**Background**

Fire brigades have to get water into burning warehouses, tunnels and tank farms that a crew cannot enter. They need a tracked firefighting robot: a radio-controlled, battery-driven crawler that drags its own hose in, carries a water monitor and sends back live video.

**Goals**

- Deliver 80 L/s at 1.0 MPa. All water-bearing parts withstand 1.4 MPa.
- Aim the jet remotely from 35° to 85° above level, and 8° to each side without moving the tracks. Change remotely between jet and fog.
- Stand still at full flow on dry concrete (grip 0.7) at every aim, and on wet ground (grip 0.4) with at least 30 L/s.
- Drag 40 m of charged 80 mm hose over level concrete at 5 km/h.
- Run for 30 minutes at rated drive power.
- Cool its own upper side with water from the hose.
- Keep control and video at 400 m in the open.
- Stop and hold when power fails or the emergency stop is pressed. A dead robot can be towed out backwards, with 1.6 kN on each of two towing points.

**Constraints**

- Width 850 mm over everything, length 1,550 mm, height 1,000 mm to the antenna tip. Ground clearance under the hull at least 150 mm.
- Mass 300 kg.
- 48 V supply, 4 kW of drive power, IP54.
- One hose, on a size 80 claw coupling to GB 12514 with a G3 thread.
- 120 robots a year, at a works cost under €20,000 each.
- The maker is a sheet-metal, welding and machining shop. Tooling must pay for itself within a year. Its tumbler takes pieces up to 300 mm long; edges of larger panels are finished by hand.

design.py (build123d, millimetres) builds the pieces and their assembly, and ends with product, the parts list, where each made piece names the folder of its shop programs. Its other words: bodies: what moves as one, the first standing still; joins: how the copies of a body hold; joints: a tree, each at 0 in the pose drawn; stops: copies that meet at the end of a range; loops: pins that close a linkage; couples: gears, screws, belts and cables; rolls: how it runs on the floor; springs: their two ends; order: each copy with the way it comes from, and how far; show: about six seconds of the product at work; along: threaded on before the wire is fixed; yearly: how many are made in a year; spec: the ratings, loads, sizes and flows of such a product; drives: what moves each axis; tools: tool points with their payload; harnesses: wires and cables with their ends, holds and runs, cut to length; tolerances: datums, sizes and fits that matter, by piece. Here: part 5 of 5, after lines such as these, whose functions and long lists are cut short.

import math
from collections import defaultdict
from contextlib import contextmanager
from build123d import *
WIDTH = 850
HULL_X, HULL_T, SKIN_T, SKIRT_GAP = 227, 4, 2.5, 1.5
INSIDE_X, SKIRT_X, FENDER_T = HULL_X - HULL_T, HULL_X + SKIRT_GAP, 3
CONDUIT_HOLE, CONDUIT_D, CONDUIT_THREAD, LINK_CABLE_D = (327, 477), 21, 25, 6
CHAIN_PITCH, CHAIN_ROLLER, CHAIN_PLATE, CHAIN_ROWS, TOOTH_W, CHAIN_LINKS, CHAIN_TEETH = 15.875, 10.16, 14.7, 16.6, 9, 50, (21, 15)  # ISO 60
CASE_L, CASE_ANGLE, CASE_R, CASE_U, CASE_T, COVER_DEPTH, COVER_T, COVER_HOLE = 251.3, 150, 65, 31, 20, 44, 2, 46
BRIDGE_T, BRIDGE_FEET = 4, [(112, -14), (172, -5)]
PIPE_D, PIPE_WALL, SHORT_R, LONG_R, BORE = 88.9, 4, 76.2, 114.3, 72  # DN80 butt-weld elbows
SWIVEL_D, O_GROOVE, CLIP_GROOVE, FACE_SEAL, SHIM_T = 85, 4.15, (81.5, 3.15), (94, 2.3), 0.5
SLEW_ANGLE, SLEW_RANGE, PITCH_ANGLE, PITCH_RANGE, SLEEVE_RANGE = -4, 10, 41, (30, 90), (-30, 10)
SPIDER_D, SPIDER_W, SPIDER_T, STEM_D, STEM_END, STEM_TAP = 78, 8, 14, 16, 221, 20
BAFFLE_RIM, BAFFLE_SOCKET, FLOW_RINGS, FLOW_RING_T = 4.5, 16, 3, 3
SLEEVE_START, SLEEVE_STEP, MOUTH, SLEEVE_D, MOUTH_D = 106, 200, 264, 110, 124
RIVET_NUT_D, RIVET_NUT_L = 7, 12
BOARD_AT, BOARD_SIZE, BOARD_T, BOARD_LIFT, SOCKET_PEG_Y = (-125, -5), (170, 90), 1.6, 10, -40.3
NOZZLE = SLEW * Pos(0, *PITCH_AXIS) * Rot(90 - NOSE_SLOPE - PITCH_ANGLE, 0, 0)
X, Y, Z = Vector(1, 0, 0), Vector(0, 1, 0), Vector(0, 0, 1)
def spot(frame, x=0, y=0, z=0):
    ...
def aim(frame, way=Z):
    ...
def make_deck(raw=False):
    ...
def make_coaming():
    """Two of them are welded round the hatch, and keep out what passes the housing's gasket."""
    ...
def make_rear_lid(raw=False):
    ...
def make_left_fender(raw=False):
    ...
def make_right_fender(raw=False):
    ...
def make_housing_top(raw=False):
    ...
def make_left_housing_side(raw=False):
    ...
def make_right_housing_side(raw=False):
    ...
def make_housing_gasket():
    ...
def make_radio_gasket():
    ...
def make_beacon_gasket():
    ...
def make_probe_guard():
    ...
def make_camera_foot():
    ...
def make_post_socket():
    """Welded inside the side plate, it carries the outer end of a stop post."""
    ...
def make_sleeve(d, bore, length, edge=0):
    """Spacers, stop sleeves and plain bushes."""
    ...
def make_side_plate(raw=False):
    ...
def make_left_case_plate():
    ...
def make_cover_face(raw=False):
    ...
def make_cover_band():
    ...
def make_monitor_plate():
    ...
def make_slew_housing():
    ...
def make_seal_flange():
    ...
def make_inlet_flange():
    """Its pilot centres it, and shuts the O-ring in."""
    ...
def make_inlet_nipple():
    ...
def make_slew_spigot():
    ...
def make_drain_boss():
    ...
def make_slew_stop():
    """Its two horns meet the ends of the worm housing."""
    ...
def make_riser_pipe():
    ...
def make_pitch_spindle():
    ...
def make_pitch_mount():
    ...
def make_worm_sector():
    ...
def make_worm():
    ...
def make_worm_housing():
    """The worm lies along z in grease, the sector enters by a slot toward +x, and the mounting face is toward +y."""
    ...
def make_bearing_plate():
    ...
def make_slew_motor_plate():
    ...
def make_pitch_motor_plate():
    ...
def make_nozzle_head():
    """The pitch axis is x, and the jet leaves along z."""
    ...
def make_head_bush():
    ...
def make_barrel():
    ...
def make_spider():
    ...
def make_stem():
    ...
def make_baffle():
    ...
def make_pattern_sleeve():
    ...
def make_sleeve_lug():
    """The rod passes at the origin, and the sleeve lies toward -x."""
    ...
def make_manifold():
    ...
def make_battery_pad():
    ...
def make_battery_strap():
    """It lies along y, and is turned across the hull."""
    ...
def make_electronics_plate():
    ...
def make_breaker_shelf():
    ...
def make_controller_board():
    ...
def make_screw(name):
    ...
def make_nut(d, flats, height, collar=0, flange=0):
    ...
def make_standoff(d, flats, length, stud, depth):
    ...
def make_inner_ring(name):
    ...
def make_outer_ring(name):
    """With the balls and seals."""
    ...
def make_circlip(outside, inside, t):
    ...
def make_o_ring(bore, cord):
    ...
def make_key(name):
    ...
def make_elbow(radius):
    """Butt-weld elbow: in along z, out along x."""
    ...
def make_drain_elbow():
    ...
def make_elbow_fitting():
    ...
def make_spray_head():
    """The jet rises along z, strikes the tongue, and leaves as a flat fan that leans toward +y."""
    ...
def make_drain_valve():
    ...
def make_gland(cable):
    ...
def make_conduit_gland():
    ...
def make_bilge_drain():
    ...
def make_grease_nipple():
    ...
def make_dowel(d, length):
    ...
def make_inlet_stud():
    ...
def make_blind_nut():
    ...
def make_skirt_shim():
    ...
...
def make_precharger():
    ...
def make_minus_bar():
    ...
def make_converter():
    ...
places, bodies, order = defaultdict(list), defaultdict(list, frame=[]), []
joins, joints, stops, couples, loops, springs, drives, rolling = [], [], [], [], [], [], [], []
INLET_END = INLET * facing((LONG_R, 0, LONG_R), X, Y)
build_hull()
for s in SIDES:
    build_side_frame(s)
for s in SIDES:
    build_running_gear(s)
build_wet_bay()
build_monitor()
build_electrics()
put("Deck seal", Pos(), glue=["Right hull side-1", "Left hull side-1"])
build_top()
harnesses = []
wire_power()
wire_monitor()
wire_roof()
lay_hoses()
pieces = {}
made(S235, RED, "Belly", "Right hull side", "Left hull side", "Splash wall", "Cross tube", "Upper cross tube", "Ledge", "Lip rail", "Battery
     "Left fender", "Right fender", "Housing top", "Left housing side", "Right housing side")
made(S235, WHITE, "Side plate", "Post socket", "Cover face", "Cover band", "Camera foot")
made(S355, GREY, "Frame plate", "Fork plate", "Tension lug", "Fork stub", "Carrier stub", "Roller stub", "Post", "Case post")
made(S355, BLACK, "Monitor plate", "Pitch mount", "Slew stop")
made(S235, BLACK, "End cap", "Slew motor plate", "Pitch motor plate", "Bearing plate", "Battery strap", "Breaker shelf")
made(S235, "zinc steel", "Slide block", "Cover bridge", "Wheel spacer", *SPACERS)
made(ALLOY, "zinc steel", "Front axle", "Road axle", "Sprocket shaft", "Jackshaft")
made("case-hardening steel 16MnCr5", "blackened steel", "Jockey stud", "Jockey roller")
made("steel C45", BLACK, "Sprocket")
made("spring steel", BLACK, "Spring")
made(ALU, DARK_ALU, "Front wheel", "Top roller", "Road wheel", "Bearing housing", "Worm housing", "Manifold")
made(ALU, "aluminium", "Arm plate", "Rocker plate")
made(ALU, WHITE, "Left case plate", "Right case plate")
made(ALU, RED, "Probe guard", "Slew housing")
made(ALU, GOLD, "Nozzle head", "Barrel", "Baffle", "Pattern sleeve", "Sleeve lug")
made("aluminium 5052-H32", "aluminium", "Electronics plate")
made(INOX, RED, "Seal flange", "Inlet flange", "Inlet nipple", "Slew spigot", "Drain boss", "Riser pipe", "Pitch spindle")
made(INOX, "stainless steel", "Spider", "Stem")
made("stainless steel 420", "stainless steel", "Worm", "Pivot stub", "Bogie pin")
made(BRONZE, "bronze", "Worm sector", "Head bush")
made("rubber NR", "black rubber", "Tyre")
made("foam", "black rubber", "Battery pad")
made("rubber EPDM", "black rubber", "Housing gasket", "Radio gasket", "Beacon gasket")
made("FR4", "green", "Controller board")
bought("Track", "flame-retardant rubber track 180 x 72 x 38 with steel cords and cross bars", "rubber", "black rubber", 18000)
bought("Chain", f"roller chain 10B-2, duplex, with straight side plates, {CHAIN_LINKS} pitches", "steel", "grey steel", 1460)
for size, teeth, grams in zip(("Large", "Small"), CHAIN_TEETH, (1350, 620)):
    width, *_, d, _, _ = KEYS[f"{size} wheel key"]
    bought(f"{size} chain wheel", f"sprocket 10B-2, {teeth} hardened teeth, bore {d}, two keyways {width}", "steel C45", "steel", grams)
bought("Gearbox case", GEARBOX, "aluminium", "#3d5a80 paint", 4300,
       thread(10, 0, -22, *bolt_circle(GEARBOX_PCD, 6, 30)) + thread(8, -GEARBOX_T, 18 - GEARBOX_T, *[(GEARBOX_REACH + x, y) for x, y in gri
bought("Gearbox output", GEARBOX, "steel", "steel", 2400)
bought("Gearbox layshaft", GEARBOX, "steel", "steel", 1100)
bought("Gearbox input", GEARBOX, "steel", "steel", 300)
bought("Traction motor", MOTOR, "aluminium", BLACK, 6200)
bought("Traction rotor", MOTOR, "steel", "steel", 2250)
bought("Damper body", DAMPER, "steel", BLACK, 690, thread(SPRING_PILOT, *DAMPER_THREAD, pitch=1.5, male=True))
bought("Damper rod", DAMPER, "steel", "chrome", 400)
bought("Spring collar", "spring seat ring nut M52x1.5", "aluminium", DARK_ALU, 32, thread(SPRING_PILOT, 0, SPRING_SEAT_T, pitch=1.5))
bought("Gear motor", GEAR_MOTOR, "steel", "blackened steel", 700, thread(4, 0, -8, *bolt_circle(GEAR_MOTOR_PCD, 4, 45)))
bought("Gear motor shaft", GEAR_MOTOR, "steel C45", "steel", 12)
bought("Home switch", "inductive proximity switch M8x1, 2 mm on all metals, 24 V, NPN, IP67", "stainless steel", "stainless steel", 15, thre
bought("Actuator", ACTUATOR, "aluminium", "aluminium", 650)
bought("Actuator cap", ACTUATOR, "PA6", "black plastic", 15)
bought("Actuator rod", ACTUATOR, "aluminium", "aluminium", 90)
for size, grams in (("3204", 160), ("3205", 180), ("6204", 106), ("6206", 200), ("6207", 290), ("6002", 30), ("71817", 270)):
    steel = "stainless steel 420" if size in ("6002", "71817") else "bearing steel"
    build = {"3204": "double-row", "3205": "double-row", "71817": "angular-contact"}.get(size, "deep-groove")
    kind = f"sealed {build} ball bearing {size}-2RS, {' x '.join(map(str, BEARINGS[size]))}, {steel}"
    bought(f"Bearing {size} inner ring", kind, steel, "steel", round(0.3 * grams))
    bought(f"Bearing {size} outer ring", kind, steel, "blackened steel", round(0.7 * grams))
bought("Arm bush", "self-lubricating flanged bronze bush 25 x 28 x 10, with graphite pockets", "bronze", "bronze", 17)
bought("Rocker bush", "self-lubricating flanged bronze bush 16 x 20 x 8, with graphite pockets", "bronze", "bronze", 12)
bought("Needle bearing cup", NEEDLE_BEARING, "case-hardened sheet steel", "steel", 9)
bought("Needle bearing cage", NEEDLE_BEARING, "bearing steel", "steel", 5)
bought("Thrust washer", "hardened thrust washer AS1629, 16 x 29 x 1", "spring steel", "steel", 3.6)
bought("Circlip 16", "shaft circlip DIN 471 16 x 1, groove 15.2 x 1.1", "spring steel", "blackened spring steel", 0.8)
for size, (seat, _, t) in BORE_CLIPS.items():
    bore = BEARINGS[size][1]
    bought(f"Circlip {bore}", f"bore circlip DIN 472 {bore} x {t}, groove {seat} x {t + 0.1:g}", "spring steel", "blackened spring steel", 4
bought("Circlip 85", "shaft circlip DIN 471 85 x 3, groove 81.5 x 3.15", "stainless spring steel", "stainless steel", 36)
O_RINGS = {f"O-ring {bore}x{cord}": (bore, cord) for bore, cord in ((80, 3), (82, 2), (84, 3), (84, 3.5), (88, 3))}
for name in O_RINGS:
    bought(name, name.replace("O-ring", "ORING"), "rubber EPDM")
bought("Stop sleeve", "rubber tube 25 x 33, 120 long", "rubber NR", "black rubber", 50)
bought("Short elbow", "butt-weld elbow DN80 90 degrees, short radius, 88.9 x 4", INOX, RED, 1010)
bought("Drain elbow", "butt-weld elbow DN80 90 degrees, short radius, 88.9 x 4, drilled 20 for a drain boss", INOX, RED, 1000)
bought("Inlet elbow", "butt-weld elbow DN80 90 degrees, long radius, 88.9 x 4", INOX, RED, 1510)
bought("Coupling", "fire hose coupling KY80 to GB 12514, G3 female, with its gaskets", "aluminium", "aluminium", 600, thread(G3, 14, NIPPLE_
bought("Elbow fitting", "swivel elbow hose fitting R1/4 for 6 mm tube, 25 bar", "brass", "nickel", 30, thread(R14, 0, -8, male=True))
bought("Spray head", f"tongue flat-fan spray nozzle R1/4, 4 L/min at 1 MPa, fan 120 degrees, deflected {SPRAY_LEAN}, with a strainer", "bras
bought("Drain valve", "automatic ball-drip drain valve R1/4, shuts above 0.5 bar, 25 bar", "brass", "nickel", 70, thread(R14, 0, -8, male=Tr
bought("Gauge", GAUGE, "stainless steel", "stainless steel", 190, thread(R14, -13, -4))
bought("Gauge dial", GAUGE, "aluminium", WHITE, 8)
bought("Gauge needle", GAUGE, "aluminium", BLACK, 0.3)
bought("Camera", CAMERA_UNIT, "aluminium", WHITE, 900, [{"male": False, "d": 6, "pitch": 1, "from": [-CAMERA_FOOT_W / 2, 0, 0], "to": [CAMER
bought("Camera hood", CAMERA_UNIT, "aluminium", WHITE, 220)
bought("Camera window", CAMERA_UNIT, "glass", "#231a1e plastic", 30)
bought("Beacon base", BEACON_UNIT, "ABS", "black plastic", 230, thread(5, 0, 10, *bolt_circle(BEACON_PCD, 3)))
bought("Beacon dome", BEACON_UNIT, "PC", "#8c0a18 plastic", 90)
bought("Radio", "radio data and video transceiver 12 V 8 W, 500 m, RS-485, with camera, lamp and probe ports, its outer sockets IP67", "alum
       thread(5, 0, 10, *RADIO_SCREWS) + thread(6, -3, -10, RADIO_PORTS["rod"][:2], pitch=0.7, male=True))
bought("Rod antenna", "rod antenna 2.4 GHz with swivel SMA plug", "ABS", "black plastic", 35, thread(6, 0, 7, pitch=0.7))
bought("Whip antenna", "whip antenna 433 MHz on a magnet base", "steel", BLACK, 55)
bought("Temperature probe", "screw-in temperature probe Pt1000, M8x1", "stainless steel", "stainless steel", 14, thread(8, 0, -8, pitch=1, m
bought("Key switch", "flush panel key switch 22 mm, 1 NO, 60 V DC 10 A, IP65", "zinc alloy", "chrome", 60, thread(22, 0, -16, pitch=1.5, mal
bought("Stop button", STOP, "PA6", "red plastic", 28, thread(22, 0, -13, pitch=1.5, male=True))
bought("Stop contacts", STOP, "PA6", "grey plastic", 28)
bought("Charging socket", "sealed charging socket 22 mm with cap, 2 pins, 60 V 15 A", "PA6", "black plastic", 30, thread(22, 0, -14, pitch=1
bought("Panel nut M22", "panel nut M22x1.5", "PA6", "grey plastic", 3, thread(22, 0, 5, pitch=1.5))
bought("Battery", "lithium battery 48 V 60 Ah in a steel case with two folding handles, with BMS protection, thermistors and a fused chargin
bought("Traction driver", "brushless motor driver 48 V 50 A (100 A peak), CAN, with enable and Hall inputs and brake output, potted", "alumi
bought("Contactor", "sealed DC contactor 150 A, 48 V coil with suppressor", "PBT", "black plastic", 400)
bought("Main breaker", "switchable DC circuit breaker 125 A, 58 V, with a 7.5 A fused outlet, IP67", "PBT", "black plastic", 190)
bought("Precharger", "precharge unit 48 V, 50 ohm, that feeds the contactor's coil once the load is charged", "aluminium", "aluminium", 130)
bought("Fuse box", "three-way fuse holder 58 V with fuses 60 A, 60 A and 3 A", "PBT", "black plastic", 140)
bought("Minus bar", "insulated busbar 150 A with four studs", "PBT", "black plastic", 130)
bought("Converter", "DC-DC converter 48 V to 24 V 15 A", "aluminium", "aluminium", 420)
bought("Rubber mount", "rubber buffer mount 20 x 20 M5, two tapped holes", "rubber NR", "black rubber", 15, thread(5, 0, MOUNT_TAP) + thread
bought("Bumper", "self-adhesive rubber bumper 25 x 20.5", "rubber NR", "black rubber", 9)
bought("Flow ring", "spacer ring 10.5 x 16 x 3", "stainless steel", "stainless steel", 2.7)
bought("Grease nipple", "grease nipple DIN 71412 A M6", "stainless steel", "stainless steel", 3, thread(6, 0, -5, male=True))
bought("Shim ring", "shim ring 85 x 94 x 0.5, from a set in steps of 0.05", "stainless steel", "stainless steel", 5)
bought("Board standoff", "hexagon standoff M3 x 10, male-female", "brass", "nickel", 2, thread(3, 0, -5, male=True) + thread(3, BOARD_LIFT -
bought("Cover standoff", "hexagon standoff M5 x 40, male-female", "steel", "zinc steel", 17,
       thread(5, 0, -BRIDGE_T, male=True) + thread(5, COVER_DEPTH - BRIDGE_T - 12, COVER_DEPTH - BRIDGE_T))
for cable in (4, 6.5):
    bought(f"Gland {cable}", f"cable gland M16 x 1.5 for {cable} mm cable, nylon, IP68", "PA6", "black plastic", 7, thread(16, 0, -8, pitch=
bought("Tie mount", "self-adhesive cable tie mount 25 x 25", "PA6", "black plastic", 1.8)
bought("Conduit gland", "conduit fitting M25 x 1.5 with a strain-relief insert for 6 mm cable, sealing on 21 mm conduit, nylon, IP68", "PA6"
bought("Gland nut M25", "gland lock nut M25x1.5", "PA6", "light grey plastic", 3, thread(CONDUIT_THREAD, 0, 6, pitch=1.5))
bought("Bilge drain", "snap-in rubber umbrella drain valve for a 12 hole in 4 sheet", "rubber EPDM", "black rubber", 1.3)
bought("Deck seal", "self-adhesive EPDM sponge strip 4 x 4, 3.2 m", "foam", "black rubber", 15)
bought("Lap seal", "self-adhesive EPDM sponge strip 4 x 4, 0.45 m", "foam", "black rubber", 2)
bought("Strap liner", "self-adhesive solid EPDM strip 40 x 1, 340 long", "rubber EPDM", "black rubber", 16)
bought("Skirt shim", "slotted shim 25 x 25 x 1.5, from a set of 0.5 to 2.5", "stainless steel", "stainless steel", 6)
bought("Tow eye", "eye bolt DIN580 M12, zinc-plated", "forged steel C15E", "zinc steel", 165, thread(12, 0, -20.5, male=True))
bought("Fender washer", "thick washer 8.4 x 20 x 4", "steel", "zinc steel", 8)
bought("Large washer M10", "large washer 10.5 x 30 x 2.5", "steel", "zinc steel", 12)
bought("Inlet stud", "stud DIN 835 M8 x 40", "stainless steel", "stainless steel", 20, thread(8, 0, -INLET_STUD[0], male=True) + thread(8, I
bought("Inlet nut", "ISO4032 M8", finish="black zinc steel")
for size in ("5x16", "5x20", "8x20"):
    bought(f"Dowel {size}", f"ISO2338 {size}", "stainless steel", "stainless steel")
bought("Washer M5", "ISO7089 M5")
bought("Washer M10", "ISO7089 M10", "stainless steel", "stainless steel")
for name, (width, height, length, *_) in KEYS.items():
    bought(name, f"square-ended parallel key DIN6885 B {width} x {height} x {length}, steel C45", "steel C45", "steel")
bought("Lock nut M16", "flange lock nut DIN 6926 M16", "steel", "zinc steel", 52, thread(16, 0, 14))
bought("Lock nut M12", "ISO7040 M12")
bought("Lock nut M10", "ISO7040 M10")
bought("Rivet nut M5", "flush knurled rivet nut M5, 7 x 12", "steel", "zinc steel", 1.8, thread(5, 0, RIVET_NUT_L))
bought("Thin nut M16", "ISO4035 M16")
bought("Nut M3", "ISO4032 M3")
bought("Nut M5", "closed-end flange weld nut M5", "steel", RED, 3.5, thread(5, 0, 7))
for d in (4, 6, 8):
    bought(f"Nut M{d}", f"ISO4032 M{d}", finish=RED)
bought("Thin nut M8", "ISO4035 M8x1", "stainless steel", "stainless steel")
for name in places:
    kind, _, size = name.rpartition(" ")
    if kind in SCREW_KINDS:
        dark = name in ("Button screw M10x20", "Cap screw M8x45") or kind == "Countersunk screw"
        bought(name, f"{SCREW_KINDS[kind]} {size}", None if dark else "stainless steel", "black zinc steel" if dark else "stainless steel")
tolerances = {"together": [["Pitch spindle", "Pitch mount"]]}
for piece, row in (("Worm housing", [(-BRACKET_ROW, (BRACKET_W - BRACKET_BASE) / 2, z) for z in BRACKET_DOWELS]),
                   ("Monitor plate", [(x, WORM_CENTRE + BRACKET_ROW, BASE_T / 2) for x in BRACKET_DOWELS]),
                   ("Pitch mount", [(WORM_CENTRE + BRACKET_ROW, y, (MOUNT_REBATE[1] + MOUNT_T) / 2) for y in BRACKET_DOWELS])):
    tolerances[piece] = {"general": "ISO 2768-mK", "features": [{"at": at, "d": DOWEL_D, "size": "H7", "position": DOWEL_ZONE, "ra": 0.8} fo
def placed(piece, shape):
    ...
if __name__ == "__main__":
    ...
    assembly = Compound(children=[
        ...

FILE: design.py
        *placed("Cover standoff", make_standoff(5, 8, COVER_DEPTH - BRIDGE_T, BRIDGE_T, 12)),  # Cover standoff
        *placed("Cap screw M5x30", make_screw("Cap screw M5x30")),  # Cap screw M5x30
        *placed("Button screw M10x30", make_screw("Button screw M10x30")),  # Button screw M10x30
        *placed("Large wheel key", make_key("Large wheel key")),  # Large wheel key
        *placed("Large chain wheel", make_chain_wheel(CHAIN_TEETH[0], "Large wheel key")),  # Large chain wheel
        *placed("Small wheel key", make_key("Small wheel key")),  # Small wheel key
        *placed("Small chain wheel", make_chain_wheel(CHAIN_TEETH[1], "Small wheel key")),  # Small chain wheel
        *placed("Chain", make_chain()),  # Chain
        *placed("Cover face", make_cover_face()),  # Cover face
        *placed("Cover band", make_cover_band()),  # Cover band
        *placed("Cap screw M5x6", make_screw("Cap screw M5x6")),  # Cap screw M5x6
        *placed("Hex bolt M16x80", make_screw("Hex bolt M16x80")),  # Hex bolt M16x80
        *placed("Thin nut M16", make_nut(16, 24, 8)),  # Thin nut M16
        *placed("Side plate", make_side_plate()),  # Side plate
        *placed("Post socket", make_post_socket()),  # Post socket
        *placed("Cap screw M10x20", make_screw("Cap screw M10x20")),  # Cap screw M10x20
        *placed("Cap screw M5x12", make_screw("Cap screw M5x12")),  # Cap screw M5x12
        *placed("Left case plate", make_left_case_plate()),  # Left case plate
        *placed("Gland 4", make_gland(4)),  # Gland 4
        *placed("Gland 6.5", make_gland(6.5)),  # Gland 6.5
        *placed("Spray head", make_spray_head()),  # Spray head
        *placed("Tie mount", make_tie_mount()),  # Tie mount
        *placed("Manifold", make_manifold()),  # Manifold
        *placed("Cap screw M4x30", make_screw("Cap screw M4x30")),  # Cap screw M4x30
        *placed("Drain valve", make_drain_valve()),  # Drain valve
        *placed("Slew spigot", make_slew_spigot()),  # Slew spigot
        *placed("Drain elbow", make_drain_elbow()),  # Drain elbow
        *placed("Drain boss", make_drain_boss()),  # Drain boss
        *placed("Short elbow", make_elbow(SHORT_R)),  # Short elbow
        *placed("Riser pipe", make_riser_pipe()),  # Riser pipe
        *placed("Pitch spindle", make_pitch_spindle()),  # Pitch spindle
        *placed("Pitch mount", make_pitch_mount()),  # Pitch mount
        *placed("Dowel 5x20", make_dowel(5, 20)),  # Dowel 5x20
        *placed("Cap screw M6x20", make_screw("Cap screw M6x20")),  # Cap screw M6x20
        *placed("Worm sector", make_worm_sector()),  # Worm sector
        *placed("Slew stop", make_slew_stop()),  # Slew stop
        *placed("Cap screw M6x30", make_screw("Cap screw M6x30")),  # Cap screw M6x30
        *placed("Monitor plate", make_monitor_plate()),  # Monitor plate
        *placed("Slew housing", make_slew_housing()),  # Slew housing
        *placed("Bearing 71817 inner ring", make_inner_ring("71817")),  # Bearing 71817 inner ring
        *placed("Bearing 71817 outer ring", make_outer_ring("71817")),  # Bearing 71817 outer ring
        *placed("Shim ring", make_sleeve(94, SWIVEL_D + 0.1, SHIM_T)),  # Shim ring
        *placed("Circlip 85", make_circlip(94, 81.5, 3)),  # Circlip 85
        *placed("O-ring 80x3", make_o_ring(*O_RINGS["O-ring 80x3"])),  # O-ring 80x3
        *placed("Seal flange", make_seal_flange()),  # Seal flange
        *placed("Worm housing", make_worm_housing()),  # Worm housing
        *placed("Worm", make_worm()),  # Worm
        *placed("Bearing 6002 inner ring", make_inner_ring("6002")),  # Bearing 6002 inner ring
        *placed("Bearing 6002 outer ring", make_outer_ring("6002")),  # Bearing 6002 outer ring
        *placed("Bearing plate", make_bearing_plate()),  # Bearing plate
        *placed("Gear motor", make_gear_motor()),  # Gear motor
        *placed("Gear motor shaft", make_gear_motor_shaft()),  # Gear motor shaft
        *placed("Slew motor plate", make_slew_motor_plate()),  # Slew motor plate
        *placed("Countersunk screw M4x10", make_screw("Countersunk screw M4x10")),  # Countersunk screw M4x10
        *placed("Thin nut M8", make_nut(8, 13, 4)),  # Thin nut M8
        *placed("Home switch", make_home_switch()),  # Home switch
        *placed("Cap screw M4x12", make_screw("Cap screw M4x12")),  # Cap screw M4x12
        *placed("Worm key", make_key("Worm key")),  # Worm key
        *placed("Grease nipple", make_grease_nipple()),  # Grease nipple
        *placed("Dowel 5x16", make_dowel(5, 16)),  # Dowel 5x16
        *placed("Cap screw M6x16", make_screw("Cap screw M6x16")),  # Cap screw M6x16
        *placed("Nozzle head", make_nozzle_head()),  # Nozzle head
        *placed("O-ring 84x3.5", make_o_ring(*O_RINGS["O-ring 84x3.5"])),  # O-ring 84x3.5
        *placed("Head bush", make_head_bush()),  # Head bush
        *placed("Dowel 8x20", make_dowel(8, 20)),  # Dowel 8x20
        *placed("O-ring 82x2", make_o_ring(*O_RINGS["O-ring 82x2"])),  # O-ring 82x2
        *placed("Barrel", make_barrel()),  # Barrel
        *placed("O-ring 84x3", make_o_ring(*O_RINGS["O-ring 84x3"])),  # O-ring 84x3
        *placed("Stem", make_stem()),  # Stem
        *placed("Spider", make_spider()),  # Spider
        *placed("Hex bolt M10x30", make_screw("Hex bolt M10x30")),  # Hex bolt M10x30
        *placed("Flow ring", make_sleeve(STEM_D, 10.5, FLOW_RING_T)),  # Flow ring
        *placed("Baffle", make_baffle()),  # Baffle
        *placed("Washer M10", make_sleeve(20, 10.5, 2)),  # Washer M10
        *placed("Button screw M10x35", make_screw("Button screw M10x35")),  # Button screw M10x35
        *placed("Actuator", make_actuator()),  # Actuator
        *placed("Actuator rod", make_actuator_rod()),  # Actuator rod
        *placed("Actuator cap", make_actuator_cap()),  # Actuator cap
        *placed("Cap screw M6x50", make_screw("Cap screw M6x50")),  # Cap screw M6x50
        *placed("Pattern sleeve", make_pattern_sleeve()),  # Pattern sleeve
        *placed("Sleeve lug", make_sleeve_lug()),  # Sleeve lug
        *placed("Set screw M6x25", make_screw("Set screw M6x25")),  # Set screw M6x25
        *placed("Pitch motor plate", make_pitch_motor_plate()),  # Pitch motor plate
        *placed("Elbow fitting", make_elbow_fitting()),  # Elbow fitting
        *placed("Cap screw M10x25", make_screw("Cap screw M10x25")),  # Cap screw M10x25
        *placed("Stop button", make_stop_button()),  # Stop button
        *placed("Panel nut M22", make_nut(22, 27, 5)),  # Panel nut M22
        *placed("Charging socket", make_charging_socket()),  # Charging socket
        *placed("Stop contacts", make_stop_contacts()),  # Stop contacts
        *placed("Conduit gland", make_conduit_gland()),  # Conduit gland
        *placed("Gland nut M25", make_nut(CONDUIT_THREAD, 32, 6)),  # Gland nut M25
        *placed("Bilge drain", make_bilge_drain()),  # Bilge drain
        *placed("Battery pad", make_battery_pad()),  # Battery pad
        *placed("Battery", make_battery()),  # Battery
        *placed("Battery strap", make_battery_strap()),  # Battery strap
        *placed("Rubber mount", make_rubber_mount()),  # Rubber mount
        *placed("Countersunk screw M5x10", make_screw("Countersunk screw M5x10")),  # Countersunk screw M5x10
        *placed("Strap liner", make_strap_liner()),  # Strap liner
        *placed("Bumper", make_bumper()),  # Bumper
        *placed("Electronics plate", make_electronics_plate()),  # Electronics plate
        *placed("Traction driver", make_traction_driver()),  # Traction driver
        *placed("Cap screw M5x10", make_screw("Cap screw M5x10")),  # Cap screw M5x10
        *placed("Contactor", make_contactor()),  # Contactor
        *placed("Fuse box", make_fuse_box()),  # Fuse box
        *placed("Minus bar", make_minus_bar()),  # Minus bar
        *placed("Converter", make_converter()),  # Converter
        *placed("Precharger", make_precharger()),  # Precharger
        *placed("Board standoff", make_standoff(3, 5.5, BOARD_LIFT, 5, 6)),  # Board standoff
        *placed("Controller board", make_controller_board()),  # Controller board
        *placed("Button screw M3x6", make_screw("Button screw M3x6")),  # Button screw M3x6
        *placed("Washer M5", make_sleeve(10, 5.3, 1)),  # Washer M5
        *placed("Rivet nut M5", make_sleeve(RIVET_NUT_D, 5, RIVET_NUT_L)),  # Rivet nut M5
        *placed("Breaker shelf", make_breaker_shelf()),  # Breaker shelf
        *placed("Main breaker", make_main_breaker()),  # Main breaker
        *placed("Cap screw M5x16", make_screw("Cap screw M5x16")),  # Cap screw M5x16
        *placed("Deck seal", make_deck_seal()),  # Deck seal
        *placed("Deck", make_deck()),  # Deck
        *placed("Coaming", make_coaming()),  # Coaming
        *placed("Nut M5", make_blind_nut()),  # Nut M5
        *placed("Gauge", make_gauge()),  # Gauge
        *placed("Gauge dial", make_gauge_dial()),  # Gauge dial
        *placed("Gauge needle", make_gauge_needle()),  # Gauge needle
        *placed("Button screw M3x8", make_screw("Button screw M3x8")),  # Button screw M3x8
        *placed("Nut M3", make_nut(3, 5.5, 2.4)),  # Nut M3
        *placed("Housing gasket", make_housing_gasket()),  # Housing gasket
        *placed("Housing top", make_housing_top()),  # Housing top
        *placed("Left housing side", make_left_housing_side()),  # Left housing side
        *placed("Right housing side", make_right_housing_side()),  # Right housing side
        *placed("Nut M4", make_nut(4, 7, 3.2)),  # Nut M4
        *placed("Temperature probe", make_probe()),  # Temperature probe
        *placed("Probe guard", make_probe_guard()),  # Probe guard
        *placed("Cap screw M4x10", make_screw("Cap screw M4x10")),  # Cap screw M4x10
        *placed("Radio gasket", make_radio_gasket()),  # Radio gasket

        *placed("Radio", make_radio()),  # Radio
        *placed("Button screw M5x10", make_screw("Button screw M5x10")),  # Button screw M5x10
        *placed("Rod antenna", make_rod_antenna()),  # Rod antenna
        *placed("Whip antenna", make_whip_antenna()),  # Whip antenna
        *placed("Beacon gasket", make_beacon_gasket()),  # Beacon gasket
        *placed("Beacon base", make_beacon_base()),  # Beacon base
        *placed("Beacon dome", make_beacon_dome()),  # Beacon dome
        *placed("Camera foot", make_camera_foot()),  # Camera foot
        *placed("Camera", make_camera()),  # Camera
        *placed("Camera hood", make_camera_hood()),  # Camera hood
        *placed("Camera window", make_camera_window()),  # Camera window
        *placed("Button screw M6x12", make_screw("Button screw M6x12")),  # Button screw M6x12
        *placed("Rear lid", make_rear_lid()),  # Rear lid
        *placed("Lap seal", make_lap_seal()),  # Lap seal
        *placed("Key switch", make_key_switch()),  # Key switch
        *placed("Button screw M6x16", make_screw("Button screw M6x16")),  # Button screw M6x16
        *placed("Skirt shim", make_skirt_shim()),  # Skirt shim
        *placed("Fender washer", make_sleeve(20, 8.4, SKIRT_X + SKIN_T - HULL_X)),  # Fender washer
        *placed("Right fender", make_right_fender()),  # Right fender
        *placed("Button screw M8x20", make_screw("Button screw M8x20")),  # Button screw M8x20
        *placed("Left fender", make_left_fender()),  # Left fender
        *placed("O-ring 88x3", make_o_ring(*O_RINGS["O-ring 88x3"])),  # O-ring 88x3
        *placed("Inlet stud", make_inlet_stud()),  # Inlet stud
        *placed("Inlet flange", make_inlet_flange()),  # Inlet flange
        *placed("Inlet elbow", make_elbow(LONG_R)),  # Inlet elbow
        *placed("Inlet nipple", make_inlet_nipple()),  # Inlet nipple
        *placed("Coupling", make_coupling()),  # Coupling
        *placed("Cap screw M8x45", make_screw("Cap screw M8x45")),  # Cap screw M8x45
        *placed("Inlet nut", make_nut(8, 13, 6.8)),  # Inlet nut
    ])

product = {
    "name": "Tracked firefighting robot",
    "yearly": 120,
    "pieces": pieces, "bodies": bodies, "joins": joins, "joints": joints, "stops": stops, "loops": loops, "couples": couples,
    "springs": springs, "drives": drives, "harnesses": harnesses, "order": order, "tolerances": tolerances,
    "rolls": {"along": -Y, "wheels": rolling},
    "tools": [{"on": "Pattern sleeve-1", "at": spot(NOZZLE, z=MOUTH), "payload_kg": 1}],
    "show": [{"move": {"roll": 500}, "seconds": 1.5},
             {"move": {"slew": SLEW_RANGE - SLEW_ANGLE, "pitch": PITCH_RANGE[0] - PITCH_ANGLE, "sleeve": SLEEVE_RANGE[1]}, "seconds": 1},
             {"move": {"pitch": PITCH_RANGE[1] - PITCH_ANGLE, "sleeve": SLEEVE_RANGE[0]}, "seconds": 1.5},
             {"move": {"slew": -SLEW_RANGE - SLEW_ANGLE}, "seconds": 1},
             {"move": {"slew": 0, "pitch": 0, "sleeve": 0}, "seconds": 1.3}],
    "spec": {"size": [None, WIDTH, None], "grams": 300000, "volts": 48, "watts": 4000, "ip": 54,
             "flows": [{"of": "water", "bar": 14, "in": spot(INLET_END, z=50), "out": spot(NOZZLE, z=MOUTH - 8)}],
             "loads": [{"on": "Barrel-1", "newtons": 3600, "way": -aim(NOZZLE)}, {"in": "Riser pipe-1", "bar": 14},
                       {"joint": "left track", "newton_metres": 167}, {"on": "Tow eye-1", "newtons": 1620, "way": Y}]},
}
